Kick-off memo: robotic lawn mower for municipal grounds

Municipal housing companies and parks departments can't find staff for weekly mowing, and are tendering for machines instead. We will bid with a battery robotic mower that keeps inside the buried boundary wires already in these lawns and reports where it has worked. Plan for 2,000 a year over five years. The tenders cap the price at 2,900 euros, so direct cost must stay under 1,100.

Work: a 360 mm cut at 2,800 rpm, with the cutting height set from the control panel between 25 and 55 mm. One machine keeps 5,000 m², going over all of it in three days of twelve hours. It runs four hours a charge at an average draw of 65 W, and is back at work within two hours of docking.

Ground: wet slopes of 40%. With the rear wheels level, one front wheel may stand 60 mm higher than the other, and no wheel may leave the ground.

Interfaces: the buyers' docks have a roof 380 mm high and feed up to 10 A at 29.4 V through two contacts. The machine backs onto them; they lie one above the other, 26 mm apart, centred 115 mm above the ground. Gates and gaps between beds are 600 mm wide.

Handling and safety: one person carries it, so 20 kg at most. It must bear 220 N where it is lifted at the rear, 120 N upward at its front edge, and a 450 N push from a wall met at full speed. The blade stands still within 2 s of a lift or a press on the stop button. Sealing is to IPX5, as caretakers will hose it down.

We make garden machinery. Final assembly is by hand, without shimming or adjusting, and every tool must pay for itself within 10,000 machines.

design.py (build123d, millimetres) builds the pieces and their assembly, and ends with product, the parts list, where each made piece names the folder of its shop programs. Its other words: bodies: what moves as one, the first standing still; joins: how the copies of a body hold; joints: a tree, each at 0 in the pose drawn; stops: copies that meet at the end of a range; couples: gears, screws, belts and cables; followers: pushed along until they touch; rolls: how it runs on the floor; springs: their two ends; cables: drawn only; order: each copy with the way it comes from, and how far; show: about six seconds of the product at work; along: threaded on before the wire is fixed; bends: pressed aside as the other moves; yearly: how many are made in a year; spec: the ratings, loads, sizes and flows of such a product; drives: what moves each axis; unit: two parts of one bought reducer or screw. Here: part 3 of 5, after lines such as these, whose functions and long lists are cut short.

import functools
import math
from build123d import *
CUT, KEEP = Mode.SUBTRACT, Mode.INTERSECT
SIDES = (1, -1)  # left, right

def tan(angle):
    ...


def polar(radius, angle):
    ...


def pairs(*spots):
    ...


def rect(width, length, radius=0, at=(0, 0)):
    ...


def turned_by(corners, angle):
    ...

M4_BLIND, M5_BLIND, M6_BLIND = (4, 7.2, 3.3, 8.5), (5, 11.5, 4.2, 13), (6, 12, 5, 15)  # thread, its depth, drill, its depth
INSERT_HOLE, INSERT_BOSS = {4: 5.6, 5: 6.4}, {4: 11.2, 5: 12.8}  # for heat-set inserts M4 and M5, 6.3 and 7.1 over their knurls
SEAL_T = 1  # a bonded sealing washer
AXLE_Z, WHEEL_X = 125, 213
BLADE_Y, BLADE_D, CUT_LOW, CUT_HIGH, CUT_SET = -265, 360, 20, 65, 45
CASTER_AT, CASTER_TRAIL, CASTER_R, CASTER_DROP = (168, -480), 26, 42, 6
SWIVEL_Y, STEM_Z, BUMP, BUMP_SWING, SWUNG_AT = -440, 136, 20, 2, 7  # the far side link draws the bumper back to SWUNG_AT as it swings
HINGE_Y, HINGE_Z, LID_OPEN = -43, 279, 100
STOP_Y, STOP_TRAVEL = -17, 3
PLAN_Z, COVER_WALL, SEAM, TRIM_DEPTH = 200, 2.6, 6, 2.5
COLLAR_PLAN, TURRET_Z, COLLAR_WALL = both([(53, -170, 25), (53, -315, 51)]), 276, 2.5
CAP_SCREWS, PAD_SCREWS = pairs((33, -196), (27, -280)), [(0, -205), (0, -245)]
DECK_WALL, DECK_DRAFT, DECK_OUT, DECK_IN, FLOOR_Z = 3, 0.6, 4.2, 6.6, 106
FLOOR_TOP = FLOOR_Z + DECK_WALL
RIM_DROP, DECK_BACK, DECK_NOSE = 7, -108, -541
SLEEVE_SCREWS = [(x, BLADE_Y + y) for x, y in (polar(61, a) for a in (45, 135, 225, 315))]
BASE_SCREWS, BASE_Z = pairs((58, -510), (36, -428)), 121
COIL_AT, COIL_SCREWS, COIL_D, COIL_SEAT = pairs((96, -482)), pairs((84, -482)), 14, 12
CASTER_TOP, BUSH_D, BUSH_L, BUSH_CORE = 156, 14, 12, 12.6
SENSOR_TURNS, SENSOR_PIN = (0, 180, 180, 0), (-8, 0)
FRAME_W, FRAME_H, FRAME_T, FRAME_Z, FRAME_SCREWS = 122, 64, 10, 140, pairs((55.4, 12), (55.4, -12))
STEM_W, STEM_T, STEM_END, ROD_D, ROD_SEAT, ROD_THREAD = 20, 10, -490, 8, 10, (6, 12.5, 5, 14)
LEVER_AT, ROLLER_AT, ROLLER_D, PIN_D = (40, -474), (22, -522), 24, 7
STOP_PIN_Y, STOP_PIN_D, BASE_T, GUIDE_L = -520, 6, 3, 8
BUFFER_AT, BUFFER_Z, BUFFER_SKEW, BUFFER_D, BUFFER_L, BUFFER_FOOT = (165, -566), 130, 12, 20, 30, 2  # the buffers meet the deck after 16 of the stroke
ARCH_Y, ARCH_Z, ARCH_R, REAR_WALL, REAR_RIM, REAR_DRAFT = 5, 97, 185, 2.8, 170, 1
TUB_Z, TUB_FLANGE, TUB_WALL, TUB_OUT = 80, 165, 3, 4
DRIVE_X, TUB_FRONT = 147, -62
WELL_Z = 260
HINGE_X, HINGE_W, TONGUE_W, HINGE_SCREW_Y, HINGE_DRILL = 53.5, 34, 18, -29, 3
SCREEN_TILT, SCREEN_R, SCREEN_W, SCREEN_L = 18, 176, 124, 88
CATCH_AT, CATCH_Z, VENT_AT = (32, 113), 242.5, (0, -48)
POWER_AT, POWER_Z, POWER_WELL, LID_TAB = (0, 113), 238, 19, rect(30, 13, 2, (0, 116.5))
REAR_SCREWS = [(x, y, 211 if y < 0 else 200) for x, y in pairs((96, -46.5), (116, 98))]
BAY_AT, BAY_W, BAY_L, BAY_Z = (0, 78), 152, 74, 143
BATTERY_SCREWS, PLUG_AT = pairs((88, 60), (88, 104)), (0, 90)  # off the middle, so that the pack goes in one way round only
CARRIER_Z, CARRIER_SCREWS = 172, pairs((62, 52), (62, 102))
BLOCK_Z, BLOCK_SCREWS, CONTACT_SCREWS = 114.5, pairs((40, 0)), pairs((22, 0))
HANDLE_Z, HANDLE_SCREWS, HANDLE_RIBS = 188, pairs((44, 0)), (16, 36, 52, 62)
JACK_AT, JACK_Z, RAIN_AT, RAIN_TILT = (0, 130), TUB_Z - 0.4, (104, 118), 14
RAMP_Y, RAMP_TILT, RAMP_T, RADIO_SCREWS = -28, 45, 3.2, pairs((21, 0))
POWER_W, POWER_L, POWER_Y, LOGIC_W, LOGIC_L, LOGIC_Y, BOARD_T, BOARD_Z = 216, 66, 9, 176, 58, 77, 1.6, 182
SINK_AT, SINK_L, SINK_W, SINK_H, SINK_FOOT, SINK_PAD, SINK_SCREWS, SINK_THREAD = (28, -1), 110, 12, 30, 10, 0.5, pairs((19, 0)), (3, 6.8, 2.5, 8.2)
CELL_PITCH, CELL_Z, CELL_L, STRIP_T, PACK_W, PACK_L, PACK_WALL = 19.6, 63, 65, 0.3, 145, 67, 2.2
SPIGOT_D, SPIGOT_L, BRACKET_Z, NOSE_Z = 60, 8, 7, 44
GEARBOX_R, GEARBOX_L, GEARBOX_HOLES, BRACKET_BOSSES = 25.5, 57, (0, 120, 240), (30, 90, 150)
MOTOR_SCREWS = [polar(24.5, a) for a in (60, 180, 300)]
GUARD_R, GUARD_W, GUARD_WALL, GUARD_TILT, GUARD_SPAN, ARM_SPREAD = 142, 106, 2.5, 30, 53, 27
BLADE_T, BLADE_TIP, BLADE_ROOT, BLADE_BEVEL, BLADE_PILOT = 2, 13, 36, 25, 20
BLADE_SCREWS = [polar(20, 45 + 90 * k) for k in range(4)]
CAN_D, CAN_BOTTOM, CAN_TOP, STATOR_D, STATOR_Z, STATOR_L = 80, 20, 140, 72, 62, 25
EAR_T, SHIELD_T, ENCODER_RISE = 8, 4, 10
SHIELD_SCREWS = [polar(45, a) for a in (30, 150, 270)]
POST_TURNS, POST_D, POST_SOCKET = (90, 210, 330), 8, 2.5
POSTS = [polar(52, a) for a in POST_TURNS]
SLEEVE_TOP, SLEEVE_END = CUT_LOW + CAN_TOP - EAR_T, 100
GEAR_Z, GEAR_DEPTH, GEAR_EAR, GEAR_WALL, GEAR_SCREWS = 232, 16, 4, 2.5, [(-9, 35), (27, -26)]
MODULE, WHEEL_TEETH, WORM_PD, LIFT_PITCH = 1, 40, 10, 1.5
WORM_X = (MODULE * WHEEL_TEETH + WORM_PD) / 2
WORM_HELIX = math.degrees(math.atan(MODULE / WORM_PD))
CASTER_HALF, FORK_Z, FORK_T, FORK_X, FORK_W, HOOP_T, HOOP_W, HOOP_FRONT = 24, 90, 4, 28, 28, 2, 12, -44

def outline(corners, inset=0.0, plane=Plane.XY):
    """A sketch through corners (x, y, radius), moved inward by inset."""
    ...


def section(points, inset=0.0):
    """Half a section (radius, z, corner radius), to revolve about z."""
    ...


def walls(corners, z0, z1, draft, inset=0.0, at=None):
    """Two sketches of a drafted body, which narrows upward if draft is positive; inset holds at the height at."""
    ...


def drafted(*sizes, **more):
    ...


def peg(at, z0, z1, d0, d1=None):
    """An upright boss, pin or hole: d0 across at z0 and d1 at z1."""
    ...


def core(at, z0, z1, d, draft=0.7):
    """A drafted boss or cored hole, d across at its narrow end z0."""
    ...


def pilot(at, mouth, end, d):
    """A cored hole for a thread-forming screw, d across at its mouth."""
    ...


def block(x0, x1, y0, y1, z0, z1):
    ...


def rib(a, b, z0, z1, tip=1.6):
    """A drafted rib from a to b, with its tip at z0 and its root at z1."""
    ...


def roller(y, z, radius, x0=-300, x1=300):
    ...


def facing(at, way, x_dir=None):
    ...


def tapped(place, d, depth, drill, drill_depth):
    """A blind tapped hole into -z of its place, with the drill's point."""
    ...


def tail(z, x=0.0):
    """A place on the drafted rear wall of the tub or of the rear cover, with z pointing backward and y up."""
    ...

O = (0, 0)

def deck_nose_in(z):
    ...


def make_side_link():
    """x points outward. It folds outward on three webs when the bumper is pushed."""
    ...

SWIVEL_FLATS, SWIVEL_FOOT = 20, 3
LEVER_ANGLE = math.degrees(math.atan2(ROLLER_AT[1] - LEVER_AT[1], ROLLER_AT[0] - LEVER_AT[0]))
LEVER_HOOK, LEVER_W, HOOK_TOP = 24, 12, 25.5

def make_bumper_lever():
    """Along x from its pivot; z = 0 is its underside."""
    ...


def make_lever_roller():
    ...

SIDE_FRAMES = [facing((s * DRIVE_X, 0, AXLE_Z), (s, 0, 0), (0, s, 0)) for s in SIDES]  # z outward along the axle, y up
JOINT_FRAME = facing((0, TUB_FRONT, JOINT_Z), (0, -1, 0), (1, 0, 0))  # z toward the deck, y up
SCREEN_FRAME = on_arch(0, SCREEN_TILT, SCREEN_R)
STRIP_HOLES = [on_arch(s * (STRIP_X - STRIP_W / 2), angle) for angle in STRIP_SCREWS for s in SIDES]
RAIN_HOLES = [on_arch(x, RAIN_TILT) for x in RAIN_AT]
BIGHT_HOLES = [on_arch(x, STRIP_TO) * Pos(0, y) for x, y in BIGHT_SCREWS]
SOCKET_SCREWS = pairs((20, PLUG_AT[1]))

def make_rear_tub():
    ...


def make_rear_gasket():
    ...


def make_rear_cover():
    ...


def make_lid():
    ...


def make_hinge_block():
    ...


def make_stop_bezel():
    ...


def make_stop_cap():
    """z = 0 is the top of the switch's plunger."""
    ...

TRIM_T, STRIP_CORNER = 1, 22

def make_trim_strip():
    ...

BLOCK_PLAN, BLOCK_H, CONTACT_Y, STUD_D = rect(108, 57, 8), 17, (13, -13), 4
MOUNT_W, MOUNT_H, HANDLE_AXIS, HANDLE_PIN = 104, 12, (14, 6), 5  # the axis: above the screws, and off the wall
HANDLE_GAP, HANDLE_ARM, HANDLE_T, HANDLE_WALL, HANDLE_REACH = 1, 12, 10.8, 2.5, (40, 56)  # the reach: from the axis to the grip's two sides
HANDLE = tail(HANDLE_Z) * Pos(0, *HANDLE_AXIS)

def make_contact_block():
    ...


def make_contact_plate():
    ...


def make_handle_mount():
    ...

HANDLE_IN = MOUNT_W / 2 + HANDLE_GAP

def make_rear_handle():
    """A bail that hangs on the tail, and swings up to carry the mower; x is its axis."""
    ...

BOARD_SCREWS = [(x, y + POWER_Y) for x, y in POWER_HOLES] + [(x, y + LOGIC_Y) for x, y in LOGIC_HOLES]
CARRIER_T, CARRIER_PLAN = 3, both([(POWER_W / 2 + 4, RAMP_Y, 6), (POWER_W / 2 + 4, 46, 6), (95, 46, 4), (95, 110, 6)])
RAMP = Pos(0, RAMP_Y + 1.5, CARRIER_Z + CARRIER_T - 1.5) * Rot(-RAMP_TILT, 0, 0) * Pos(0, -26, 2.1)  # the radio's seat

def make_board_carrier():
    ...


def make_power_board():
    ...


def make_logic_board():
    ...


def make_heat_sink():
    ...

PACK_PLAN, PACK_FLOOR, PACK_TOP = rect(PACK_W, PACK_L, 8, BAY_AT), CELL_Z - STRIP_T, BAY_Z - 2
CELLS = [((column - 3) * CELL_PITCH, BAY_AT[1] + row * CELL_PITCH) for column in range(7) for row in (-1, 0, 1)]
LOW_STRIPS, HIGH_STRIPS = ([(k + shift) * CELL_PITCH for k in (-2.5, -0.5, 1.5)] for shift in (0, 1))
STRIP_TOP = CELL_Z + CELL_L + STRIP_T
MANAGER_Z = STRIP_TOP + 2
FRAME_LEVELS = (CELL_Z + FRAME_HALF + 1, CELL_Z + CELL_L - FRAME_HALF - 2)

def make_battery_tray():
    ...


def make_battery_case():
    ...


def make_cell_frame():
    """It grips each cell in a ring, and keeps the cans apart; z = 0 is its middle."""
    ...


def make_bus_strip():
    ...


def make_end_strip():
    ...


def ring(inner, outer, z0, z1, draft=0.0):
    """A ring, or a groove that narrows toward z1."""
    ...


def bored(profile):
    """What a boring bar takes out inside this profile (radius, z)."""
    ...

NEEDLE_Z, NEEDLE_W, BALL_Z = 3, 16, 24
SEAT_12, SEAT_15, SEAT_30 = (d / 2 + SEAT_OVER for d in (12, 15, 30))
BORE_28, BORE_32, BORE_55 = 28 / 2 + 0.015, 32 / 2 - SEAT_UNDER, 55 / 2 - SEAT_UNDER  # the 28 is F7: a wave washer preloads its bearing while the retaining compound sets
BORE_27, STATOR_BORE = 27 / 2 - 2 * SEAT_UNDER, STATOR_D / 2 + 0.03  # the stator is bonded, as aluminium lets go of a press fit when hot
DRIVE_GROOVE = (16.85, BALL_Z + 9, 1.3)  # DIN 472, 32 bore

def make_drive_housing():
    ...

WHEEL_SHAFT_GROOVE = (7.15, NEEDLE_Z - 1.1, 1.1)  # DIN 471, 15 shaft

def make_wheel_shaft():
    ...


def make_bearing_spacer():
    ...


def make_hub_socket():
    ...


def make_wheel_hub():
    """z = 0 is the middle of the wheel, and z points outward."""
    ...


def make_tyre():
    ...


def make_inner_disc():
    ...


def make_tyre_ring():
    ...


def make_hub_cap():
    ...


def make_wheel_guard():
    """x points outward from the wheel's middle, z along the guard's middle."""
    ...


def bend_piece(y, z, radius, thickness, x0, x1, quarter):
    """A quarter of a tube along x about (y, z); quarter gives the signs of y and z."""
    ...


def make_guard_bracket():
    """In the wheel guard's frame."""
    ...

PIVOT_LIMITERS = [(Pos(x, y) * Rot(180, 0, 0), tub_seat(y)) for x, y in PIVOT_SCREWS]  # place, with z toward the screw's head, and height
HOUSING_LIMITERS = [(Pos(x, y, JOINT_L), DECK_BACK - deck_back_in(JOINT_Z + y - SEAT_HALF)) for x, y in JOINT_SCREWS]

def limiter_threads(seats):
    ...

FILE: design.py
BOSS_TOP, KEY_W, KEY_Z, KEY_L = 19, 4, 10.5, 12
BOSS_PROFILE = [(BLADE_PILOT / 2 - 0.4, 0), (BLADE_PILOT / 2, 0.4), (BLADE_PILOT / 2, BLADE_T), (27.5, BLADE_T), (28, BLADE_T + 0.5), (28, 10.5), (27.5, 11), (12, 11), (12, BOSS_TOP - 0.5), (11.5, BOSS_TOP)]
KEYWAY_TO, KEYWAY_W = 7.8, 4.06  # DIN 6885, 4 x 4 key on a 12 shaft, D10


def make_blade_boss():
    with BuildPart() as boss:
        revolve(bored(BOSS_PROFILE), Axis.Z)
        add([peg(O, -1, 20, 12), block(0, KEYWAY_TO, -KEYWAY_W / 2, KEYWAY_W / 2, -1, 20), *[peg(at, 1, 12, 5) for at in BLADE_SCREWS]], mode=CUT)
    return boss.part


LOW_BEARING, TOP_BEARING = 33, 126
BLADE_SHAFT = [(5.5, 1), (5.99, 1.5), (5.99, BOSS_TOP), (7, BOSS_TOP), (SEAT_15, BOSS_TOP + 0.8), (SEAT_15, LOW_BEARING + 9), (10, LOW_BEARING + 9), (10, STATOR_Z), (9, STATOR_Z),
               (9, STATOR_Z + STATOR_L + 1), (8, STATOR_Z + STATOR_L + 3), (8, TOP_BEARING), (SEAT_12, TOP_BEARING), (SEAT_12, TOP_BEARING + 7.5), (5.5, TOP_BEARING + 8)]
BLADE_THREAD = (5, 11, 4.2, 14)


def make_blade_shaft():
    with BuildPart() as shaft:
        revolve(bored(BLADE_SHAFT), Axis.Z)
        with BuildSketch(Plane.YZ.offset(3.5)):
            with Locations((0, KEY_Z)):
                SlotOverall(KEY_L, KEY_W, rotation=90)
        extrude(amount=4, mode=CUT)
        add(tapped(Pos(0, 0, 1) * Rot(180, 0, 0), *BLADE_THREAD), mode=CUT)
    return shaft.part


CAN_EARS, CAN_LEAD_Z, CAN_LIP = CAN_TOP - EAR_T, CAN_TOP - 4, 8
CAN_BORE = [(STATOR_D / 2 + 0.5, CAN_TOP), (STATOR_BORE, CAN_TOP - 0.5), (STATOR_BORE, STATOR_Z), (33, STATOR_Z)]
CAN_SEAT = [(16.4, LOW_BEARING + 9), (BORE_32, LOW_BEARING + 8.6), (BORE_32, LOW_BEARING), (13, LOW_BEARING), (13, CAN_BOTTOM)]
CAN_OUTSIDE = [(CAN_D / 2 - 1.1, CAN_BOTTOM), (CAN_D / 2 - 0.1, CAN_BOTTOM + 2), (CAN_D / 2 - 0.1, CAN_EARS)]  # room for its PTFE coat and for the motor's heat


def ear(at, radius, root):
    angle, reach = math.degrees(math.atan2(at[1], at[0])), math.hypot(*at) + radius
    return turned_by([(root, -radius, 0), (reach, -radius, radius - 0.6), (reach, radius, radius - 0.6), (root, radius, 0)], angle)


def motor_housing_casting():
    with BuildPart() as casting:
        revolve(section([(12.5, CAN_BOTTOM), (29.6, CAN_BOTTOM), (30.2, CAN_LIP), (32.6, CAN_LIP), (33, CAN_BOTTOM), (40.3, CAN_BOTTOM), (41.3, CAN_EARS), (41, CAN_TOP + 0.5), (35.6, CAN_TOP + 0.5),
                         (33.7, CAN_BOTTOM + 4, 2), (19.9, CAN_BOTTOM + 4, 2), (19.2, LOW_BEARING + 9), (15.6, LOW_BEARING + 9), (15.1, LOW_BEARING + 0.5), (12, LOW_BEARING + 0.5)]), Axis.Z)
        add([drafted(ear(at, 5, 38), CAN_EARS, CAN_TOP + 0.5, 2) for at in SHIELD_SCREWS])
    return casting.part


def can_lead_holes():
    """For the motor's cable and the encoder's: place, diameter."""
    return [(Rot(0, 0, turn) * facing((-41.3, 0, CAN_LEAD_Z), (-1, 0, 0)), d) for turn, d in ((0, 6), (-10, 3.5))]


def make_motor_housing():
    with BuildPart() as housing:
        add(motor_housing_casting())
        revolve(bored(CAN_BORE), Axis.Z, mode=CUT)
        revolve(bored(CAN_SEAT), Axis.Z, mode=CUT)
        revolve(section([*CAN_OUTSIDE, (45, CAN_EARS), (45, CAN_BOTTOM)]), Axis.Z, mode=CUT)
        add([peg(O, CAN_TOP, CAN_TOP + 1, 110), *[place * peg(O, -7, 1, d) for place, d in can_lead_holes()], *[peg(at, CAN_EARS - 1, CAN_TOP + 1, 4) for at in SHIELD_SCREWS]], mode=CUT)
    return housing.part


SHIELD_TOP, SHIELD_THREAD, HOME_MAGNET = CAN_TOP + SHIELD_T + 2, TOP_BEARING + 10, (0, -62)
SHIELD_SEAT = [(14.4, TOP_BEARING), (BORE_28, TOP_BEARING + 0.4), (BORE_28, TOP_BEARING + 9), (11, TOP_BEARING + 9)]
SHIELD_SPIGOT = [(STATOR_D / 2 - 0.5, CAN_TOP - 1.6), (STATOR_BORE - 0.02, CAN_TOP - 1.1), (STATOR_BORE - 0.02, CAN_TOP)]


def end_shield_casting():
    low, top = CAN_TOP - 0.5, CAN_TOP + SHIELD_T
    with BuildPart() as casting:
        add([peg(O, low, top, 81.5, 81), *[drafted(ear(at, 7, 30), low, top, 3) for at in POSTS], *[drafted(ear(at, 5.5, 30), low, top, 3) for at in SHIELD_SCREWS[:2]]])
        add(drafted(rect(12, 34, 2, (0, HOME_MAGNET[1] + 12.5)), low, top, 2.4))
        add([peg(O, top, SHIELD_TOP, 21, 20.6), peg(O, low, TOP_BEARING, 35.4, 34.6), ring(33, 36.5, low, CAN_TOP - 1.6, 8)])
        revolve(bored([(13.6, TOP_BEARING), (13.1, TOP_BEARING + 8.5), (11.3, TOP_BEARING + 8.5), (11.2, SHIELD_THREAD), (4, SHIELD_THREAD), (3.5, SHIELD_TOP)]), Axis.Z, mode=CUT)
    return casting.part


def make_end_shield():
    with BuildPart() as shield:
        add(end_shield_casting())
        revolve(bored(SHIELD_SEAT), Axis.Z, mode=CUT)
        revolve(section([*SHIELD_SPIGOT, (68, CAN_TOP), (68, CAN_TOP - 1.6)]), Axis.Z, mode=CUT)
        add([peg(at, CAN_TOP - 1, SHIELD_TOP + 1, d) for spots, d in ((POSTS, POST_D + 0.3), (SHIELD_SCREWS, 4.5)) for at in spots] + [peg(O, SHIELD_THREAD - 1, SHIELD_TOP + 1, 10)], mode=CUT)
    return shield.part


SLEEVE_BORE = [(44.5, SLEEVE_END), (44, SLEEVE_END + 0.5), (44, SLEEVE_END + 6), (CAN_D / 2, SLEEVE_END + 6), (CAN_D / 2, SLEEVE_TOP)]
SLEEVE_HOLES, POST_THREAD = [(x, y - BLADE_Y) for x, y in SLEEVE_SCREWS], (5, 17.5, 4.2, 20.5)


def post_socket(z, way):
    """A collar that centres the end of a guide post."""
    inner, outer = POST_D / 2 + 0.02, POST_D / 2 + 1.5
    return Solid.revolve(section([(inner, z), (outer, z), (outer - 0.1, z + way * POST_SOCKET), (inner + 0.15, z + way * POST_SOCKET)]), 360, Axis.Z)


def guide_sleeve_casting():
    """About the blade's axis, at its height above the ground."""
    with BuildPart() as casting:
        revolve(section([(43.6, SLEEVE_END), (46.8, SLEEVE_END), (47, FLOOR_TOP), (55, FLOOR_TOP), (54.8, FLOOR_TOP + 4), (44.4, FLOOR_TOP + 4), (43.7, SLEEVE_TOP), (41, SLEEVE_TOP), (40.2, SLEEVE_TOP - 1.5), (38.5, SLEEVE_TOP - 1.5), (39.65, SLEEVE_END + 5.5), (43.2, SLEEVE_END + 5.5)]), Axis.Z)
        add([drafted(plan, FLOOR_TOP, FLOOR_TOP + 4, 2.4) for plan in [*[ear(at, 8, 48) for at in SLEEVE_HOLES], rect(8, 28, 1.5, (52, 0))]])
        add([core(at, SLEEVE_TOP, FLOOR_TOP, 9, 0.9) for at in POSTS] + [rib(polar(42, a), polar(50, a), SLEEVE_TOP - 0.5, FLOOR_TOP + 3, 2.6) for a in POST_TURNS])
        # Three ribs on each boss rise past it, and centre the guide post
        add([Pos(*at) * rib(polar(3, a + turn), polar(5.6, a + turn), SLEEVE_TOP + POST_SOCKET, FLOOR_TOP, 2) for at, a in zip(POSTS, POST_TURNS) for turn in (-60, 60, 180)])
        add([core(at, SLEEVE_TOP, SLEEVE_TOP + POST_SOCKET + 1, POST_D + 0.04, 3) for at in POSTS], mode=CUT)
        add([ring(48.9, 51.8, FLOOR_TOP, FLOOR_TOP + 1.5, 8), *[peg(at, FLOOR_TOP, FLOOR_TOP + 4, 6.2, 5.6) for at in SLEEVE_HOLES]], mode=CUT)
    return casting.part


def make_guide_sleeve():
    with BuildPart() as sleeve:
        add(guide_sleeve_casting())
        revolve(bored(SLEEVE_BORE), Axis.Z, mode=CUT)
        add([tapped(Pos(*at, SLEEVE_TOP), *POST_THREAD) for at in POSTS], mode=CUT)
    return sleeve.part


POST_L = GEAR_Z - GEAR_EAR - SLEEVE_TOP


def make_guide_post():
    with BuildPart() as post:
        with BuildSketch():
            Circle(POST_D / 2)
            Circle(POST_D / 2 - 1, mode=CUT)
        extrude(amount=POST_L)
    return post.part


MOTOR_FACE, NUT_HUB, NUT_HALF, NUT_FACE, ROD_BOSS = 24.1, 18, 10, 4, 64


def gear_body(inset=0.0, top=0.0):
    """The outside of the lower gear shell; z = 0 is the worm's height."""
    z0 = inset - GEAR_DEPTH
    boxes = [rect(21, 40, 4, (WORM_X - 0.5, 2)), rect(36, 10, 2, (WORM_X, MOTOR_FACE + 0.2))]
    return core(O, z0, top, 51.4 - 2 * inset, 1).fuse(*[drafted(box, z0, top, -1, inset, 0) for box in boxes])


def motor_saddles():
    along = facing((WORM_X, 0, 0), (0, 1, 0), (1, 0, 0))
    return [along * peg(O, 18, MOTOR_FACE + 1, 10.1), along * peg(O, MOTOR_FACE + 1.5, 70, 28.1)]

def gear_shell():
    floor = GEAR_WALL - GEAR_DEPTH
    with BuildPart() as shell:
        add(gear_body())
        loft(walls([(*polar(66, a), 7) for a in (90, 210, 330)], -GEAR_EAR, 0, -2, at=0), ruled=True)
        add([core(O, floor, 1, 46.4, 1), drafted(rect(16, 35, 2, (WORM_X - 0.5, 2)), floor, 1, -1, at=0), drafted(rect(30.3, 2.3, at=(WORM_X, MOTOR_FACE + 1.1)), -12.1, 1, -0.6)], mode=CUT)
        add(core(O, -NUT_FACE - 0.1, floor - 1, NUT_HUB + 4.6, 1))
        add([core(O, -NUT_HALF - 0.5, 0, NUT_HUB + 0.2, 0.5), core(O, -NUT_HALF, -GEAR_DEPTH - 1, 12.6, 1), *[peg(at, -GEAR_EAR - 1, 1, 5.5) for at in POSTS]], mode=CUT)
        add(motor_saddles(), mode=CUT)
    return shell.part


def make_gear_housing():
    """Two screws keep the gear shut; the collars round them are its dowels."""
    with BuildPart() as housing:
        add(gear_shell())
        add([boss for at in GEAR_SCREWS for boss in (core(at, -10.5, 1 - GEAR_EAR, 6.4), core(at, 1.5, 0, 5.4, 2))] + [Pos(*at) * post_socket(-GEAR_EAR, -1) for at in POSTS])
        add([pilot(at, 1.5, -9.5, 2.5) for at in GEAR_SCREWS], mode=CUT)
    return housing.part


def make_gear_cap():
    with BuildPart() as cap:
        add(gear_shell().mirror(Plane.XY))
        revolve(section([(6.45, GEAR_DEPTH - 1), (9.6, GEAR_DEPTH - 1), (8.6, ROD_BOSS, 2), (0, ROD_BOSS), (0, ROD_BOSS - GEAR_WALL), (5.9, ROD_BOSS - GEAR_WALL)]), Axis.Z)
        add([rib(polar(8, a), polar(24, a), GEAR_DEPTH + 3.5, GEAR_DEPTH - 1) for a in range(0, 360, 45)])
        add([rib(polar(24.5, a), polar(44, a), 8, GEAR_EAR - 1) for a in (90, 210)])
        add(core(O, ROD_BOSS - GEAR_WALL, NUT_HALF, 11.8, 0.8), mode=CUT)
        add([hole for at in GEAR_SCREWS for hole in (core(at, 1.7, -1, 5.6, 2), peg(at, 1, GEAR_EAR + 1, 3.2))], mode=CUT)
    return cap.part


BACKLASH, WORM_FROM, WORM_TO, WORM_BORE = 0.2, -10, 5.5, 4
WORM_NECK, WORM_HUB, HUB_FROM, HUB_TO, SET_Z, SHAFT_FLAT = 7.2, 10, 10.5, 17.5, 14, 1.5
NUT_PROFILE = [(NUT_HUB / 2 - 0.4, -NUT_HALF), (NUT_HUB / 2, 0.4 - NUT_HALF), (NUT_HUB / 2, -NUT_FACE), (MODULE * (WHEEL_TEETH / 2 + 1), -NUT_FACE)]
NUT_PROFILE += [(r, -z) for r, z in reversed(NUT_PROFILE)]


def make_worm_wheel():
    """A helical wheel whose bore is the nut of the lift screw."""
    pitch = MODULE * WHEEL_TEETH / 2
    base = pitch * math.cos(math.radians(20))
    involute = lambda r: math.degrees(math.sqrt(max(r * r / base / base - 1, 0)) - math.acos(min(base / r, 1)))
    half = lambda r: 90 / WHEEL_TEETH - math.degrees(BACKLASH / 2 / pitch) + involute(pitch) - involute(r)
    radii = (pitch - 1.25 * MODULE, pitch, pitch + MODULE)
    twist = math.degrees(2 * NUT_FACE * tan(WORM_HELIX) / pitch)
    with BuildPart() as wheel:
        revolve(bored([(min(r, pitch - 3), z) for r, z in NUT_PROFILE]), Axis.Z)
        with BuildSketch(Plane.XY.offset(-NUT_FACE), mode=Mode.PRIVATE) as teeth:
            with BuildLine():
                for k in range(WHEEL_TEETH):
                    middle = 360 / WHEEL_TEETH * k - twist / 2
                    rise, fall = ([polar(r, middle + s * half(r)) for r in radii] for s in (-1, 1))
                    ThreePointArc(*rise)
                    Line(rise[2], fall[2])
                    ThreePointArc(*fall[::-1])
                    Line(fall[0], polar(radii[0], middle + 360 / WHEEL_TEETH - half(radii[0])))
            make_face()
        add(Solid.extrude_linear_with_rotation(teeth.sketch.face(), (0, 0, -NUT_FACE), (0, 0, 2 * NUT_FACE), twist))
        Hole(5)
    return wheel.part


def make_worm():
    """One start, right hand, module 1."""
    lead, tip, root = math.pi * MODULE, WORM_PD / 2 + MODULE, WORM_PD / 2 - 1.25 * MODULE
    width = lambda r: lead / 4 + (r - WORM_PD / 2) * tan(20)
    turn = Solid.sweep(section([(r, s * width(r)) for r, s in ((root, -1), (tip + 0.3, -1), (tip + 0.3, 1), (root, 1))]), Wire([Edge.make_helix(lead, lead, WORM_PD / 2)]), is_frenet=True)
    with BuildPart() as worm:
        add(Rot(0, 0, 50) * peg(O, WORM_FROM, WORM_TO, 2 * tip))
        for k in range(math.floor(WORM_FROM / lead) - 1, math.ceil(WORM_TO / lead) + 1):
            add(Pos(0, 0, k * lead) * turn, mode=CUT, clean=False)
        add([peg(O, WORM_TO, HUB_FROM, WORM_NECK), peg(O, HUB_FROM, HUB_TO, WORM_HUB)], clean=False)
        add([peg(O, WORM_FROM - 1, HUB_TO + 1, WORM_BORE), facing((0, 0, SET_Z), (0, 1, 0)) * peg(O, 0, WORM_HUB, 3)], mode=CUT, clean=False)
    return worm.part


# ---------------------------------------------------------------- casters; the origin is on the ground under the swivel

CASTER_SEAT = [(14.4, CASTER_HALF), (13.96, CASTER_HALF - 0.5), (13.96, CASTER_HALF - 8), (12.2, CASTER_HALF - 8)]


def caster_shell_moulding():
    inner = CASTER_R - 2.5
    with BuildPart() as shell:
        revolve(section([(CASTER_R, 0), (CASTER_R - 0.7, CASTER_HALF, 6), (13.6, CASTER_HALF), (13.5, CASTER_HALF - 7.6), (12.4, CASTER_HALF - 7.6), (12.7, 0), (15.9, 0),
                         (16.5, CASTER_HALF - 2.5, 1), (inner - 0.7, CASTER_HALF - 2.5, 3.5), (inner, 0)]), Axis.Z)
        # Half a tongue and half a rebate: two like shells locate each other for welding
        add(ring(inner + 0.1, inner + 1.1, 0, -1.2, 3) & block(-50, 50, 1, 50, -2, 1))
        add(peg(O, 0, 1.4, 2 * inner + 2.5) & block(-50, 50, -50, 0, 0, 2) - peg(O, 0, 2, 50), mode=CUT)
    return shell.part


def make_caster_shell():
    with BuildPart() as shell:
        add(caster_shell_moulding())
        revolve(bored(CASTER_SEAT), Axis.Z, mode=CUT)
    return shell.part


FORK_BEND = FORK_Z - FORK_T  # where the leg leaves the bend


def fork_top():
    return [(FORK_T - FORK_X, -FORK_W / 2), (FORK_W / 2, -FORK_W / 2, 13), (FORK_W / 2, FORK_W / 2, 13), (FORK_T - FORK_X, FORK_W / 2)]


def fork_leg():
    """(y, z) of the caster arm's leg."""
    return [(-FORK_W / 2, FORK_BEND), (-FORK_W / 2, 66, 10), (CASTER_TRAIL - 2, CASTER_R - 16, 9), (CASTER_TRAIL + 16, CASTER_R + 2, 9), (FORK_W / 2, 72, 10), (FORK_W / 2, FORK_BEND)]


def make_caster_arm():
    with BuildPart() as arm:
        extrude(outline(fork_top(), plane=Plane.XY.offset(FORK_Z)), FORK_T, dir=(0, 0, 1))
        add(Rot(0, 0, -90) * bend_piece(FORK_T - FORK_X, FORK_BEND, FORK_T, FORK_T, -FORK_W / 2, FORK_W / 2, (-1, 1)))
        extrude(outline(fork_leg(), plane=Plane.YZ.offset(-FORK_X)), FORK_T, dir=(-1, 0, 0))
        add([peg(O, FORK_Z - 1, FORK_Z + 5, 6.4), roller(CASTER_TRAIL, CASTER_R, 3.2, -40, 0)], mode=CUT)
    return arm.part


HOOP_R, HOOP_END, HOOP_IN = 20, CASTER_TRAIL + 9, (-FORK_X - FORK_T, FORK_X)


def make_guard_hoop():
    left, right = HOOP_IN
    path = lambda grow, end: [(left - grow, end), (left - grow, HOOP_FRONT - grow, HOOP_R + grow), (right + grow, HOOP_FRONT - grow, HOOP_R + grow), (right + grow, end)]
    with BuildPart() as hoop:
        extrude(outline(path(HOOP_T, HOOP_END), plane=Plane.XY.offset(CASTER_R - HOOP_W / 2)), HOOP_W, dir=(0, 0, 1))
        extrude(outline(path(0, HOOP_END + 1), plane=Plane.XY.offset(CASTER_R - HOOP_W / 2)), HOOP_W, dir=(0, 0, 1), mode=CUT)
        add(roller(CASTER_TRAIL, CASTER_R, 3.2), mode=CUT)
    return hoop.part


STEM_FOOT, STEM_TOP = FORK_Z + FORK_T, CASTER_TOP + 1 + CASTER_DROP
STEM_R, DROP_SEAT = 5.9, STEM_FOOT + 3  # it keeps 0.15 of play in a pressed bush
CASTER_STEM = [(9.5, STEM_FOOT), (10, STEM_FOOT + 0.5), (10, DROP_SEAT), (8, DROP_SEAT), (8, FLOOR_Z - 1), (STEM_R, FLOOR_Z - 1), (STEM_R, STEM_TOP - 0.6), (5.3, STEM_TOP)]
AXLE_R = 5.99  # a sliding fit (g6) in the bearings, whose inner rings stand still
CASTER_AXLE = [(7.5, -FORK_X), (8, 0.5 - FORK_X), (8, -CASTER_HALF), (AXLE_R, -CASTER_HALF), (AXLE_R, FORK_X - 0.5), (5.5, FORK_X)]
CASTER_GROOVE = (4.5, CASTER_HALF + 0.2, 1.15)  # DIN 6799, size 9; the wheel has 0.2 of end play


def make_caster_stem():
    with BuildPart() as stem:
        revolve(bored(CASTER_STEM), Axis.Z)
        add([tapped(Pos(0, 0, STEM_TOP), *M6_BLIND), tapped(Pos(0, 0, STEM_FOOT) * Rot(180, 0, 0), *M6_BLIND)], mode=CUT)
    return stem.part


def make_caster_axle():
    radius, z, width = CASTER_GROOVE
    with BuildPart() as axle:
        revolve(bored(CASTER_AXLE), Axis.Z)
        add([ring(radius, 7, z, z + width), tapped(Pos(0, 0, FORK_X), *M6_BLIND), tapped(Pos(0, 0, -FORK_X) * Rot(180, 0, 0), *M6_BLIND)], mode=CUT)
    return axle.part


# ---------------------------------------------------------------- springs

BUMP_SPRING = {"wire": 1.2, "outer": 12.5, "active_coils": 11, "free_length": 54, "fitted_length": SWIVEL_Y - SWIVEL_FLATS // 2 - STEM_END, "ends": "closed"}
HOOK_AT, HOOK_Z = (LEVER_AT[0] + polar(LEVER_HOOK, LEVER_ANGLE)[0], LEVER_AT[1] + polar(LEVER_HOOK, LEVER_ANGLE)[1]), BASE_Z + BASE_T + HOOK_TOP - 0.8
HOOK_WIRE = 1.1
LEVER_SPRING = {"wire": HOOK_WIRE, "outer": 9.5, "active_coils": 32, "free_length": 53, "fitted_length": round(2 * (HOOK_AT[0] + HOOK_WIRE) + PIN_D, 1), "ends": "hooks"}  # its hooks go round the levers' posts

DROP_SPRING = {"wire": 0.9, "outer": 18.6, "active_coils": 3, "free_length": 18, "fitted_length": FLOOR_Z - 1 - DROP_SEAT, "ends": "closed"}  # it pushes a lifted caster down


def coil(spring):
    with BuildPart() as tube:
        with BuildSketch():
            Circle(spring["outer"] / 2)
            Circle(spring["outer"] / 2 - spring["wire"], mode=CUT)
        extrude(amount=spring["fitted_length"])
    return tube.part


def make_bumper_spring():
    return coil(BUMP_SPRING)


def make_lever_spring():
    """Its lengths are taken over the hooks."""
    mean, eye, length = LEVER_SPRING["outer"] - HOOK_WIRE, LEVER_SPRING["outer"] / 2, LEVER_SPRING["fitted_length"]
    with BuildPart() as spring:
        with BuildLine(Plane.XZ) as hook:
            Line((mean / 2, mean), (mean / 2, eye))
            CenterArc((0, eye), mean / 2, 0, -210)
        with BuildSketch(Plane.XY.offset(mean)):
            with Locations((mean / 2, 0)):
                Circle(HOOK_WIRE / 2 - 0.01)
        sweep(path=hook.line)
        mirror(about=Plane.XY.offset(length / 2))
        add(ring((mean - HOOK_WIRE) / 2, (mean + HOOK_WIRE) / 2, mean, length - mean))
    return spring.part


def make_caster_spring():
    return coil(DROP_SPRING)


# ---------------------------------------------------------------- bought parts, modelled simply

HEADS = {"ISO7380": {4: (7.6, 2.2, 2.5), 5: (9.5, 2.75, 3), 6: (10.5, 3.3, 4)}, "ISO4762": {3: (5.5, 3, 2.5), 4: (7, 4, 3), 5: (8.5, 5, 4), 8: (13, 8, 6)},
         "TAPPING": {2.9: (5.5, 2.4, 2), 3.5: (6.6, 2.9, 2.5), 4.2: (8, 3.5, 3)}}
BEARINGS = {"6001": (12, 17.1, 28, 8), "6002": (15, 20.4, 32, 9), "NKI": (15, 19, 27, NEEDLE_W), "3006": (30, 38.5, 55, 19)}  # bore, inner ring, outside, width


def hexagon(across_flats, z0, z1):
    return Solid.extrude(outline([polar(across_flats / math.sqrt(3), 60 * k) for k in range(6)], plane=Plane.XY.offset(z0)), (0, 0, z1 - z0))


def revolved(profile, *cuts):
    with BuildPart() as part:
        revolve(section(profile), Axis.Z)
        if cuts:
            add(list(cuts), mode=CUT)
    return part.part


def washer(bore, outside, thickness):
    return revolved([(bore / 2, 0), (outside / 2, 0), (outside / 2, thickness), (bore / 2, thickness)])


def nut(thread, across_flats, height):
    with BuildPart() as part:
        add(hexagon(across_flats, 0, height))
        Hole(thread / 2)
    return part.part


def clip(bore, outside, thickness, gap):
    with BuildPart() as part:
        add(washer(bore, outside, thickness))
        add(block(-gap / 2, gap / 2, 0, outside, -1, 3), mode=CUT)
    return part.part


def bearing(size, outer):
    bore, split, outside, width = BEARINGS[size]
    return washer(split + 0.6, outside, width) if outer else washer(bore, split, width)


def lip_seal(bore, outside, width):
    rim = outside / 2 + 0.15  # press allowance of DIN 3760
    return revolved([(bore / 2 - 0.25, 0), (bore / 2 + 1, 0), (bore / 2 + 1.6, width - 2), (rim - 1.3, width - 2), (rim - 1.3, 0), (rim, 0), (rim, width), (bore / 2 + 0.8, width)])


@functools.cache
def standard(name):
    """A screw, insert, rod, magnet or O-ring by its catalogue name."""
    kind, size = name.split()
    d, length = (float(v) for v in size.lstrip("M").split("x"))
    if kind == "INSERT":
        body = INSERT_HOLE[d] / 2 + 0.01  # its knurls melt into the hole's wall
        return revolved([(d / 2, 0), (body, 0), (body, -length), (d / 2, -length)])
    if kind == "ORING":
        with BuildPart() as seal:
            Torus((d + length) / 2, length / 2)
        return seal.part
    if kind in ("MAGNET", "ROD"):
        end = -length if kind == "ROD" else length
        return revolved([(0, 0), (d / 2, 0), (d / 2, end), (0, end)])
    head, high, key = HEADS[kind][d]
    top = [(head / 2, high), (0, high)] if kind == "ISO4762" else [(head / 2, high * 0.35), (head * 0.25, high), (0, high)]
    tip = [(0, -length), (0.1 * d, -length), (d / 2, 0.8 * d - length)] if kind == "TAPPING" else [(0, -length), (d / 2, -length)]
    return revolved([*tip, (d / 2, 0), (head / 2, 0), *top], hexagon(key, high * 0.45, high + 1))


def countersunk_screw():
    return revolved([(0, -13), (0.4, -13), (1.75, -10.2), (1.75, -1.75), (3.5, 0), (0, 0)], hexagon(2.5, -1.3, 1))


def grommet(*leads):
    """It seals in a 12 hole; leads: place and diameter of each wire."""
    return revolved([(0, -5), (6.5, -5), (6.5, 0), (8, 0), (8, 1.5), (0, 1.5)], *[peg(at, -6, 2, d) for at, d in leads])


def knurled_pin(d, length):
    r = d / 2
    return revolved([(0, 0), (r + 0.04, 0), (r + 0.04, 6), (r - 0.01, 6.3), (r - 0.01, length - 0.5), (r - 0.3, length), (0, length)])


def handle_pin():
    """Its knurled middle is pressed through the mount's lugs, and the handle turns on its ends."""
    r, end, grip = HANDLE_PIN / 2, HANDLE_IN + HANDLE_ARM - 0.5, MOUNT_W / 2 - 0.2
    half = [(r + 0.03, grip), (r, grip + 0.1), (r, end - 0.5), (r - 0.4, end), (0, end)]
    return revolved([*[(x, -z) for x, z in reversed(half)], *half])


def clevis_pin():
    """z = 0 is the underside of its head."""
    r = STOP_PIN_D / 2 - 0.02
    return revolved([(0, -20), (r - 0.5, -20), (r, -19), (r, 0), (5, 0), (5, 2), (0, 2)])


def rubber_buffer():
    return revolved([(0, BUFFER_FOOT), (BUFFER_D / 2, BUFFER_FOOT), (BUFFER_D / 2, BUFFER_L, 1.5), (0, BUFFER_L)])


def buffer_stud():
    """The steel foot that the buffer is vulcanised on."""
    return revolved([(0, -18), (3, -18), (3, 0), (BUFFER_D / 2, 0), (BUFFER_D / 2, BUFFER_FOOT), (0, BUFFER_FOOT)])


def ring_terminal():
    """It hangs under z = 0; its barrel points along x."""
    return boxes([peg(O, -0.8, 0, 8), block(0, 8, -2, 2, -0.8, 0), roller(0, -2.3, 2.2, 7, 15)], [peg(O, -1, 1, 4.3)])


def power_switch():
    """z = 0 is the panel's face; M12 x 0.75 neck."""
    return revolved([(0, -21), (5, -21), (5, -11), (6, -11), (6, 0), (8, 0), (8, 1.5), (5, 2), (5, 3.5, 1), (0, 3.5)])


def shoulder_screw():
    shoulder = SWIVEL_Y + SWIVEL_FLATS / 2 - STEM_END + ROD_SEAT
    return revolved([(0, -shoulder - 11), (3, -shoulder - 11), (3, -shoulder), (ROD_D / 2 - 0.01, -shoulder), (ROD_D / 2 - 0.01, 0), (6.5, 0), (6.5, 5.5), (0, 5.5)], hexagon(4, 2.2, 6))


def gearbox_case():
    """z = 0 is the face that seats on the drive housing."""
    back = -GEARBOX_L
    case = revolved([(10.2, 2), (11.98, 2), (11.98, 0), (29.5, 0), (29.5, -4), (21, -4), (21, back), (11, back), (11, back + 3), (17, back + 3), (17, -14), (10.2, -14)])
    return boxes([case, *[drafted(ear(at, 3.6, 19), back, back + 6, 0) for at in MOTOR_SCREWS]],
                 [*[peg(polar(GEARBOX_R, a), -5, 1, 4.3) for a in GEARBOX_HOLES], *[peg(at, back - 1, back + 7, 3) for at in MOTOR_SCREWS]])


def gearbox_carrier():
    return revolved([(0, -44), (4.8, -44), (4.8, -53), (16.5, -53), (16.5, -14.1), (10.1, -14.1), (10.1, 0.5), (0, 0.5)], peg(O, -12.5, 1, 12.04) & block(-7, 7, -4.5, 4.5, -13, 1))


def wheel_motor_stator():
    """The last 18 of its length are the brake."""
    face = -GEARBOX_L
    case = revolved([(2.55, face + 2), (10.98, face + 2), (10.98, face), (21, face), (21, -135), (0, -135), (0, -126), (2.55, -126), (2.55, -106), (10.4, -106), (10.4, -66), (2.55, -66)])
    return boxes([case, *[drafted(ear(at, 3.6, 19), face - 3, face, 0) for at in MOTOR_SCREWS]], [peg(at, face - 4, face + 1, 3.4) for at in MOTOR_SCREWS])


def wheel_motor_rotor():
    return revolved([(0, -45), (2.5, -45), (2.5, -66.1), (10, -66.1), (10, -105.9), (2.5, -105.9), (2.5, -125), (0, -125)], block(-3, 3, 2, 3, -53, -44))


def sun_pinion():
    """Its bore has a flat, like the motor's shaft."""
    return boxes([peg(O, -53, -45, 9)], [peg(O, -54, -44, 5.04) & block(-3, 3, -3, 2.02, -54, -44)])


def blade_stator():
    top = STATOR_Z + STATOR_L
    return revolved([(21.5, STATOR_Z), (23, STATOR_Z), (23, STATOR_Z - 8, 3), (32.5, STATOR_Z - 8, 3), (32.5, STATOR_Z), (STATOR_D / 2, STATOR_Z), (STATOR_D / 2, top),
                     (32.5, top), (32.5, top + 8, 2), (23, top + 8, 2), (23, top), (21.5, top)])


def lift_motor_case():
    """z = 0 is the flange's face, and the shaft points to +z."""
    with BuildPart() as case:
        add([block(-15, 15, -12, 12, -2.2, 0), peg(O, 0, 4, 10), peg(O, -2.2, -48, 28), peg(O, -48, -58, 26)])
        add([peg(O, 5, -52, WORM_BORE + 0.06), peg(O, -10, -42, 19)], mode=CUT)
    return case.part


def lift_motor_rotor():
    r, end = WORM_BORE / 2 - 0.01, MOTOR_FACE - WORM_FROM
    return revolved([(0, -51), (r, -51), (r, -41.9), (9, -41.9), (9, -10.1), (r, -10.1), (r, end), (0, end)], block(-3, 3, SHAFT_FLAT, 3, 6, end + 1))


def parallel_key():
    with BuildPart() as key:
        with BuildSketch(Plane.YZ):
            SlotOverall(KEY_L, KEY_W, rotation=90)
        extrude(amount=KEY_W)
    return key.part


def boxes(adds, cuts=()):
    with BuildPart() as part:
        add(list(adds))
        if cuts:
            add(list(cuts), mode=CUT)
    return part.part


def touchscreen():
    return boxes([drafted(rect(SCREEN_W, SCREEN_L, 5), 0, 2, 0), block(-53, 53, -33, 33, -9, 0)])


def stop_switch():
    """z = 0 is the panel's face; M16 x 1 neck."""
    return revolved([(0, -32), (7.4, -32), (7.4, -13), (8, -13), (8, 0), (12, 0), (12, 3), (6.5, 3), (6.5, 11), (4.05, 11), (4.05, 5), (0, 5)])


def hall_sensor():
    """Its element lies 11 from the screw, half way up, and faces the flat, or the tip in the end-sensing type; a pin in its lug's second hole clocks it."""
    return boxes([drafted(rect(24, 9, 2, (1, 0)), 0, 5, 0)], [peg(O, -1, 6, 3.8), peg(SENSOR_PIN, -1, 6, 3.05), block(-12, 4, -5, 5, 3, 6)])


def hall_encoder():
    """The ring board stands on a spacer, clear of the end winding and beside the sensor magnet."""
    return revolved([(26, 0), (29, 0), (29, ENCODER_RISE), (30, ENCODER_RISE), (30, ENCODER_RISE + 3), (22, ENCODER_RISE + 3), (22, ENCODER_RISE), (26, ENCODER_RISE)])


def sensor_magnet():
    """z = 0 is the top of the rotor's stack; its hub stands on the shaft's taper."""
    low = 8 + ENCODER_RISE - 1.5
    return revolved([(8.03, 3), (10.5, 3), (10.5, low), (21, low), (21, low + 6), (8.03, low + 6)])


def pickup_coil():
    lug = COIL_SCREWS[0][0] - COIL_AT[0][0]
    body = revolved([(0, 0.5), (COIL_D / 2, 0.5), (COIL_D / 2, 36, 2), (0, 36)])
    return boxes([body, drafted(rect(14, 9, 2, (lug + 2.5, 0)), COIL_SEAT, COIL_SEAT + 3, 0)], [peg((lug, 0), COIL_SEAT - 1, COIL_SEAT + 4, 4)])


def battery_manager():
    return boxes([block(-62, 62, -26, 26, 0, 1.6), block(-56, -18, -20, 20, 1.6, 4), block(18, 56, -20, 20, 1.6, 4), Pos(0, PLUG_AT[1] - BAY_AT[1]) * block(-12, 12, -6, 6, 1.6, 16)])


def battery_socket():
    return boxes([drafted(rect(50, 14, 3), 0, 3, 0), block(-13.5, 13.5, -7.5, 7.5, -12, 9)], [block(-12.1, 12.1, -6.1, 6.1, -13, -4), drafted(rect(24.2, 12.2), -12.1, -10, 25, at=-10), *[peg((x, 0), -1, 4, 3.2) for x, _ in SOCKET_SCREWS]])


def radio_module():
    return boxes([block(-25, 25, -15, 15, 0, 1.6), block(-12, 12, -11, 11, 1.6, 4.2), peg((16, 10), 1.6, 11, 6.3), peg((-16, 10), 1.6, 11, 6.3)], [peg(at, -1, 3, 3.2) for at in RADIO_SCREWS])


def cell():
    return revolved([(0, 0), (8.8, 0), (9.2, 0.5), (9.2, 63.3), (8.8, 63.8), (3.3, 63.8), (3.3, CELL_L), (0, CELL_L)])


# Besides those so named, the screws of gearboxes, motors, brackets, sleeve, posts, slide rod and lift screw get thread lock; the bumper's have a nylon patch, as thread lock cracks PC-ABS
SCREWS = {
    "Cover screw": "ISO7380 M4x10", "Gear screw": "TAPPING 2.9x13", "Flange screw, thread lock": "ISO7380 M5x12", "Sleeve screw": "ISO7380 M5x12", "Bumper screw": "ISO7380 M5x16",
    "Rear cover screw": "ISO7380 M5x10", "Battery screw": "ISO7380 M5x10", "Blade screw, thread lock": "ISO7380 M5x10", "Boss screw, thread lock": "ISO7380 M5x12",
    "Caster screw, thread lock": "ISO7380 M6x12", "Bracket screw": "ISO7380 M4x8", "Rain electrode": "ISO7380 M4x10", "Gearbox screw": "ISO4762 M4x10", "Shield screw": "ISO4762 M4x12",
    "Motor screw": "ISO4762 M3x8", "Sink screw": "ISO4762 M3x8", "Post screw": "ISO4762 M5x100", "Axle screw, thread lock": "ISO4762 M8x20", "Tower screw": "ISO7380 M4x12", "Tail screw": "TAPPING 4.2x13", "Block screw": "TAPPING 3.5x13", "Pad screw": "TAPPING 2.9x9.5",
    "Board screw": "TAPPING 2.9x9.5", "Contact screw": "TAPPING 2.9x9.5", "Socket screw": "TAPPING 2.9x9.5", "Strip screw": "TAPPING 2.9x6.5", "Radio screw": "ISO4762 M3x10",
    "Frame screw": "TAPPING 3.5x13", "Guard screw": "TAPPING 3.5x9.5", "Sensor screw": "TAPPING 3.5x13", "Base screw": "TAPPING 3.5x13", "Carrier screw": "TAPPING 3.5x13",
    "Lever screw": "TAPPING 3.5x9.5", "Hinge screw": "TAPPING 3.5x9.5", "Lift screw": "ROD M10x90", "Magnet": "MAGNET 6x3", "Bumper magnet": "MAGNET 4x2",
    # O-rings are 50 Shore A, so that the plastic walls stay flat under them
    "Trim O-ring": "ORING 6x2", "Cap O-ring": "ORING 45x2", "Bezel O-ring": "ORING 20x1.5", "Drive O-ring": "ORING 64x2", "Pivot O-ring": "ORING 30x2", "Housing O-ring": "ORING 59x2", "Sleeve O-ring": "ORING 98x2",
    "Limiter O-ring": "ORING 9x1.5",
}

INSERTS = {"Cover insert": "INSERT M4x8", "Insert": "INSERT M5x8"}


def part(name):
    return standard((SCREWS | INSERTS)[name])


# ---------------------------------------------------------------- where the groups stand

FLIP = Rot(180, 0, 0)
BLADE, GEAR, SLEEVE = (Pos(0, BLADE_Y, z) for z in (CUT_SET, GEAR_Z, 0))
WIPER = SLEEVE * Pos(0, 0, SLEEVE_END + 0.5)  # its lip faces the grass
LIFT_MOTOR = GEAR * facing((WORM_X, MOTOR_FACE, 0), (0, -1, 0), (1, 0, 0))
WHEELS = [frame * Pos(0, 0, WHEEL_X - DRIVE_X) for frame in SIDE_FRAMES]
GEARMOTORS = [frame * Pos(0, 0, -SPIGOT_L) for frame in SIDE_FRAMES]
GUARDS = [Pos(s * WHEEL_X, 0, AXLE_Z) * Rot(-GUARD_TILT, 0, 0) * Rot(0, 0, 90 - 90 * s) for s in SIDES]
CASTERS = [Pos(*at) for at in pairs(CASTER_AT)]
CASTER_AXES = [caster * facing((0, CASTER_TRAIL, CASTER_R), (1, 0, 0), (0, 1, 0)) for caster in CASTERS]
NOSE = facing((0, DECK_NOSE, FRAME_Z), (0, -1, 0), (1, 0, 0))
BASE_TOP = BASE_Z + BASE_T
LEVERS = [Pos(s * LEVER_AT[0], LEVER_AT[1], BASE_TOP) * Rot(0, 0, 90 + s * (LEVER_ANGLE - 90)) for s in SIDES]
STUDS = [tail(BLOCK_Z) * Pos(0, y, BLOCK_H) * Rot(0, 0, 0 if y > 0 else 180) for y in CONTACT_Y]
SWITCH = Pos(0, STOP_Y, WELL_Z + 3)  # its flange stands on a gasket in the bezel's cup
PLUNGER_TOP = 23
BACKWARD = facing((0, SWIVEL_Y + SWIVEL_FLATS / 2, STEM_Z), (0, 1, 0))
SINK = Pos(SINK_AT[0], POWER_Y + SINK_AT[1], BOARD_Z + BOARD_T)
ANTENNA_AT = (0, -222, TURRET_Z + COLLAR_WALL)
# The faces under screws that pass a sealed wall; z points to the head
JOINT_SEATS = [JOINT_FRAME * place for place in limiter_threads(PIVOT_LIMITERS + HOUSING_LIMITERS)]
COVER_SEATS = [Pos(x, y, z - 3) * FLIP for x, y, z in REAR_SCREWS]
TAIL_SEATS = [tail(HANDLE_Z) * Pos(*at, -REAR_WALL) * FLIP for at in HANDLE_SCREWS]
TOWER_SEATS = [Pos(*at, TURRET_Z - COVER_WALL) * FLIP for at in CAP_SCREWS]
FRAME_SEATS = [NOSE * Pos(x, y, DECK_NOSE - deck_nose_in(FRAME_Z + y - 6)) * FLIP for x, y in FRAME_SCREWS]
ON_SEAL = Pos(0, 0, SEAL_T)

if __name__ == "__main__":
    housing, wheel_shaft, hub, socket, tyre = make_drive_housing(), make_wheel_shaft(), make_wheel_hub(), make_hub_socket(), make_tyre()
    disc, tyre_ring, hub_cap, guard, bracket = make_inner_disc(), make_tyre_ring(), make_hub_cap(), make_wheel_guard(), make_guard_bracket()
    shell, arm, hoop, stem, axle = make_caster_shell(), make_caster_arm(), make_guard_hoop(), make_caster_stem(), make_caster_axle()
    hinge, contact, bus, end_strip, post = make_hinge_block(), make_contact_plate(), make_bus_strip(), make_end_strip(), make_guide_post()
    lever, lever_roller, spacer, wheel_screw, li_ion = make_bumper_lever(), make_lever_roller(), make_bearing_spacer(), countersunk_screw(), cell()
    bush = revolved([(6, -1), (10, -1), (10, 0), (BUSH_D / 2 + 0.04, 0), (BUSH_D / 2 + 0.04, BUSH_L - 1), (6, BUSH_L - 1)])
    cell_frame, drop_spring, cell_ring = make_cell_frame(), make_caster_spring(), washer(10, 17.6, 0.25)
    cells = [Pos(*at, CELL_Z + CELL_L) * FLIP if k // 3 % 2 else Pos(*at, CELL_Z) for k, at in enumerate(CELLS)]
    side_link, large_seal, small_seal = make_side_link(), washer(5.7, 10, SEAL_T), washer(4.9, 8.6, SEAL_T)
    assembly = Compound(children=[
        Pos() * make_rear_tub(),  # Rear tub-1
        Pos() * make_rear_gasket(),  # Rear gasket-1
        Pos() * make_rear_cover(),  # Rear cover-1
        Pos() * make_trim_strip(),  # Trim strip-1
        Pos() * make_lid(),  # Lid-1
        *[Pos(s * HINGE_X) * hinge for s in SIDES],  # Hinge block
        *[facing((s * (HINGE_X + 16), HINGE_Y, HINGE_Z), (-s, 0, 0)) * knurled_pin(HINGE_DRILL, 32) for s in SIDES],  # Hinge pin
        *[Pos(s * HINGE_X, HINGE_SCREW_Y, WELL_Z + 2.5) * part("Hinge screw") for s in SIDES],  # Hinge screw
        *[place * Pos(0, 0, TRIM_T) * part("Strip screw") for place in STRIP_HOLES + BIGHT_HOLES],  # Strip screw
        Pos(*VENT_AT, WELL_Z) * boxes([peg(O, 0, 0.3, 14)]),  # Vent membrane-1
        Pos() * make_stop_bezel(),  # Stop bezel-1
        Pos(0, STOP_Y, WELL_Z + 0.575) * part("Bezel O-ring"),  # Bezel O-ring-1
        SWITCH * Pos(0, 0, -0.55) * washer(16, 24, 0.6),  # Stop gasket-1
        SWITCH * stop_switch(),  # Stop switch-1
        SWITCH * revolved([(0, 5 + STOP_TRAVEL), (4.01, 5 + STOP_TRAVEL), (4.01, PLUNGER_TOP), (0, PLUNGER_TOP)]),  # Stop plunger-1
        Pos(0, STOP_Y, WELL_Z - REAR_WALL - 4) * nut(16, 19, 4),  # Switch nut-1
        SWITCH * Pos(0, 0, PLUNGER_TOP) * make_stop_cap(),  # Stop cap-1
        Pos(*POWER_AT, POWER_Z - 0.1) * washer(12, 16, 0.6),  # Switch gasket-1
        Pos(*POWER_AT, POWER_Z + 0.45) * power_switch(),  # Power switch-1
        Pos(*POWER_AT, POWER_Z - REAR_WALL - 2.5) * nut(12, 14, 2.5),  # Power switch nut-1
        SCREEN_FRAME * touchscreen(),  # Touchscreen-1
        *[place * ON_SEAL * part("Rain electrode") for place in RAIN_HOLES],  # Rain electrode
        *[place * Pos(0, 0, -REAR_WALL - 3.25) * nut(4, 7, 3.2) for place in RAIN_HOLES],  # Electrode nut
        tail(HANDLE_Z) * make_handle_mount(),  # Handle mount-1
        HANDLE * make_rear_handle(),  # Rear handle-1
        HANDLE * Rot(0, 90, 0) * handle_pin(),  # Handle pin-1

        *[HANDLE * facing((s * (MOUNT_W / 2 - 0.1), 0, 0), (s, 0, 0)) * washer(HANDLE_PIN, 9, HANDLE_GAP + 0.2) for s in SIDES],  # Friction washer
        tail(BLOCK_Z) * grommet(*[((0, y / 7), 2.2) for y in CONTACT_Y]),  # Contact grommet-1
        tail(BLOCK_Z) * make_contact_block(),  # Contact block-1
        *[tail(BLOCK_Z) * Pos(0, y, BLOCK_H) * contact for y in CONTACT_Y],  # Contact plate
        *[tail(BLOCK_Z) * Pos(x, y, BLOCK_H + 1) * part("Contact screw") for y in CONTACT_Y for x, _ in CONTACT_SCREWS],  # Contact screw
        *[place * revolved([(0, -7), (STUD_D / 2, -7), (STUD_D / 2, 0), (STUD_D / 2 + 0.02, 0), (STUD_D / 2 + 0.02, 1), (0, 1)]) for place in STUDS],  # Contact stud
        *[place * ring_terminal() for place in STUDS],  # Ring terminal
        *[place * Pos(0, 0, -0.8) * FLIP * nut(STUD_D, 7, 5) for place in STUDS],  # Contact nut
        *[tail(BLOCK_Z) * Pos(*at, 2.5) * part("Block screw") for at in BLOCK_SCREWS],  # Block screw
        *[place * ON_SEAL * part("Tail screw") for place in TAIL_SEATS],  # Tail screw
        *[place * ON_SEAL * part("Rear cover screw") for place in COVER_SEATS],  # Rear cover screw
        *[place * large_seal for place in COVER_SEATS],  # Large sealing washer
        *[place * small_seal for place in TAIL_SEATS + RAIN_HOLES + TOWER_SEATS + FRAME_SEATS],  # Small sealing washer
        Pos(*JACK_AT, JACK_Z - 0.05) * washer(8, 10, 0.5),  # Socket gasket-1
        Pos(*JACK_AT, JACK_Z) * FLIP * revolved([(0, -13), (3.25, -13), (3.25, -8), (4, -8), (4, 0), (5, 0), (5, 2), (2.8, 2), (2.8, -7), (0, -7)]),  # Winter socket-1
        Pos(*JACK_AT, TUB_Z + TUB_WALL) * nut(8, 13, 4),  # Socket nut-1
        Pos(*JACK_AT, TUB_Z) * revolved([(0, -2.4), (4.85, -2.4), (4.85, 0), (6.5, 0), (6.5, -7, 1), (0, -7)]),  # Socket cap-1
        Pos() * make_board_carrier(),  # Board carrier-1
        *[Pos(*at, CARRIER_Z + CARRIER_T) * part("Carrier screw") for at in CARRIER_SCREWS],  # Carrier screw
        Pos(0, POWER_Y, BOARD_Z) * make_power_board(),  # Power board-1
        Pos(0, LOGIC_Y, BOARD_Z) * make_logic_board(),  # Logic board-1
        *[Pos(*at, BOARD_Z + BOARD_T) * part("Board screw") for at in BOARD_SCREWS],  # Board screw
        SINK * Pos(0, 0, SINK_PAD) * make_heat_sink(),  # Heat sink-1
        SINK * boxes([block(-SINK_L / 2, SINK_L / 2, -SINK_W / 2, SINK_W / 2, 0, SINK_PAD)], [peg(at, -1, 1, 3.4) for at in SINK_SCREWS]),  # Thermal pad-1
        *[SINK * Pos(*at, -BOARD_T) * FLIP * part("Sink screw") for at in SINK_SCREWS],  # Sink screw
        RAMP * radio_module(),  # Radio module-1
        *[RAMP * Pos(*at, 1.6) * part("Radio screw") for at in RADIO_SCREWS],  # Radio screw
        *[RAMP * Pos(*at, -RAMP_T) * FLIP * nut(3, 5.5, 4) for at in RADIO_SCREWS],  # Radio nut

        Pos() * make_battery_tray(),  # Battery tray-1
        Pos() * make_battery_case(),  # Battery case-1
        *[place * li_ion for place in cells],  # Cell
        *[place * Pos(0, 0, 63.8) * cell_ring for place in cells],  # Cell ring
        *[Pos(0, 0, z) * cell_frame for z in FRAME_LEVELS],  # Cell frame
        *[Pos(x, BAY_AT[1], z) * bus for xs, z in ((LOW_STRIPS, PACK_FLOOR), (HIGH_STRIPS, CELL_Z + CELL_L)) for x in xs],  # Bus strip
        *[Pos(s * 3 * CELL_PITCH, BAY_AT[1], z) * end_strip for s, z in ((1, PACK_FLOOR), (-1, CELL_Z + CELL_L))],  # End strip
        Pos(*BAY_AT, STRIP_TOP) * boxes([block(-62, 62, -25, 25, 0, 3)]),  # Cell pad-1
        Pos(*BAY_AT, MANAGER_Z) * battery_manager(),  # Battery manager-1
        Pos(*PLUG_AT, PACK_TOP) * boxes([drafted(rect(40, 28, 5), 0, 2.75, 0)], [drafted(rect(29, 17, 2), -1, 6, 0)]),  # Plug gasket-1
        Pos(*PLUG_AT, BAY_Z + 9) * battery_socket(),  # Battery socket-1
        *[Pos(*at, BAY_Z + 12) * part("Socket screw") for at in SOCKET_SCREWS],  # Socket screw
        *[Pos(*at, TUB_Z - 3) * FLIP * part("Battery screw") for at in BATTERY_SCREWS],  # Battery screw

        *[frame * housing for frame in SIDE_FRAMES],  # Drive housing
        *[frame * Pos(0, 0, 0.75) * part("Drive O-ring") for frame in SIDE_FRAMES],  # Drive O-ring
        *[frame * wheel_shaft for frame in SIDE_FRAMES],  # Wheel shaft
        *[frame * Pos(0, 0, NEEDLE_Z) * bearing("NKI", True) for frame in SIDE_FRAMES],  # Needle bearing outer
        *[frame * Pos(0, 0, NEEDLE_Z) * bearing("NKI", False) for frame in SIDE_FRAMES],  # Needle bearing inner
        *[place * bearing("6002", True) for place in [*[frame * Pos(0, 0, BALL_Z) for frame in SIDE_FRAMES], BLADE * Pos(0, 0, LOW_BEARING)]],  # Bearing 6002 outer
        *[place * bearing("6002", False) for place in [*[frame * Pos(0, 0, BALL_Z) for frame in SIDE_FRAMES], BLADE * Pos(0, 0, LOW_BEARING)]],  # Bearing 6002 inner
        *[frame * Pos(0, 0, NEEDLE_Z + NEEDLE_W) * spacer for frame in SIDE_FRAMES],  # Bearing spacer
        *[frame * Pos(0, 0, NEEDLE_Z - 1) * clip(2 * WHEEL_SHAFT_GROOVE[0], 18.8, 1, 3) for frame in SIDE_FRAMES],  # Shaft clip
        *[frame * Pos(0, 0, DRIVE_GROOVE[1]) * clip(27.5, 2 * DRIVE_GROOVE[0], 1.2, 8) for frame in SIDE_FRAMES],  # Drive circlip
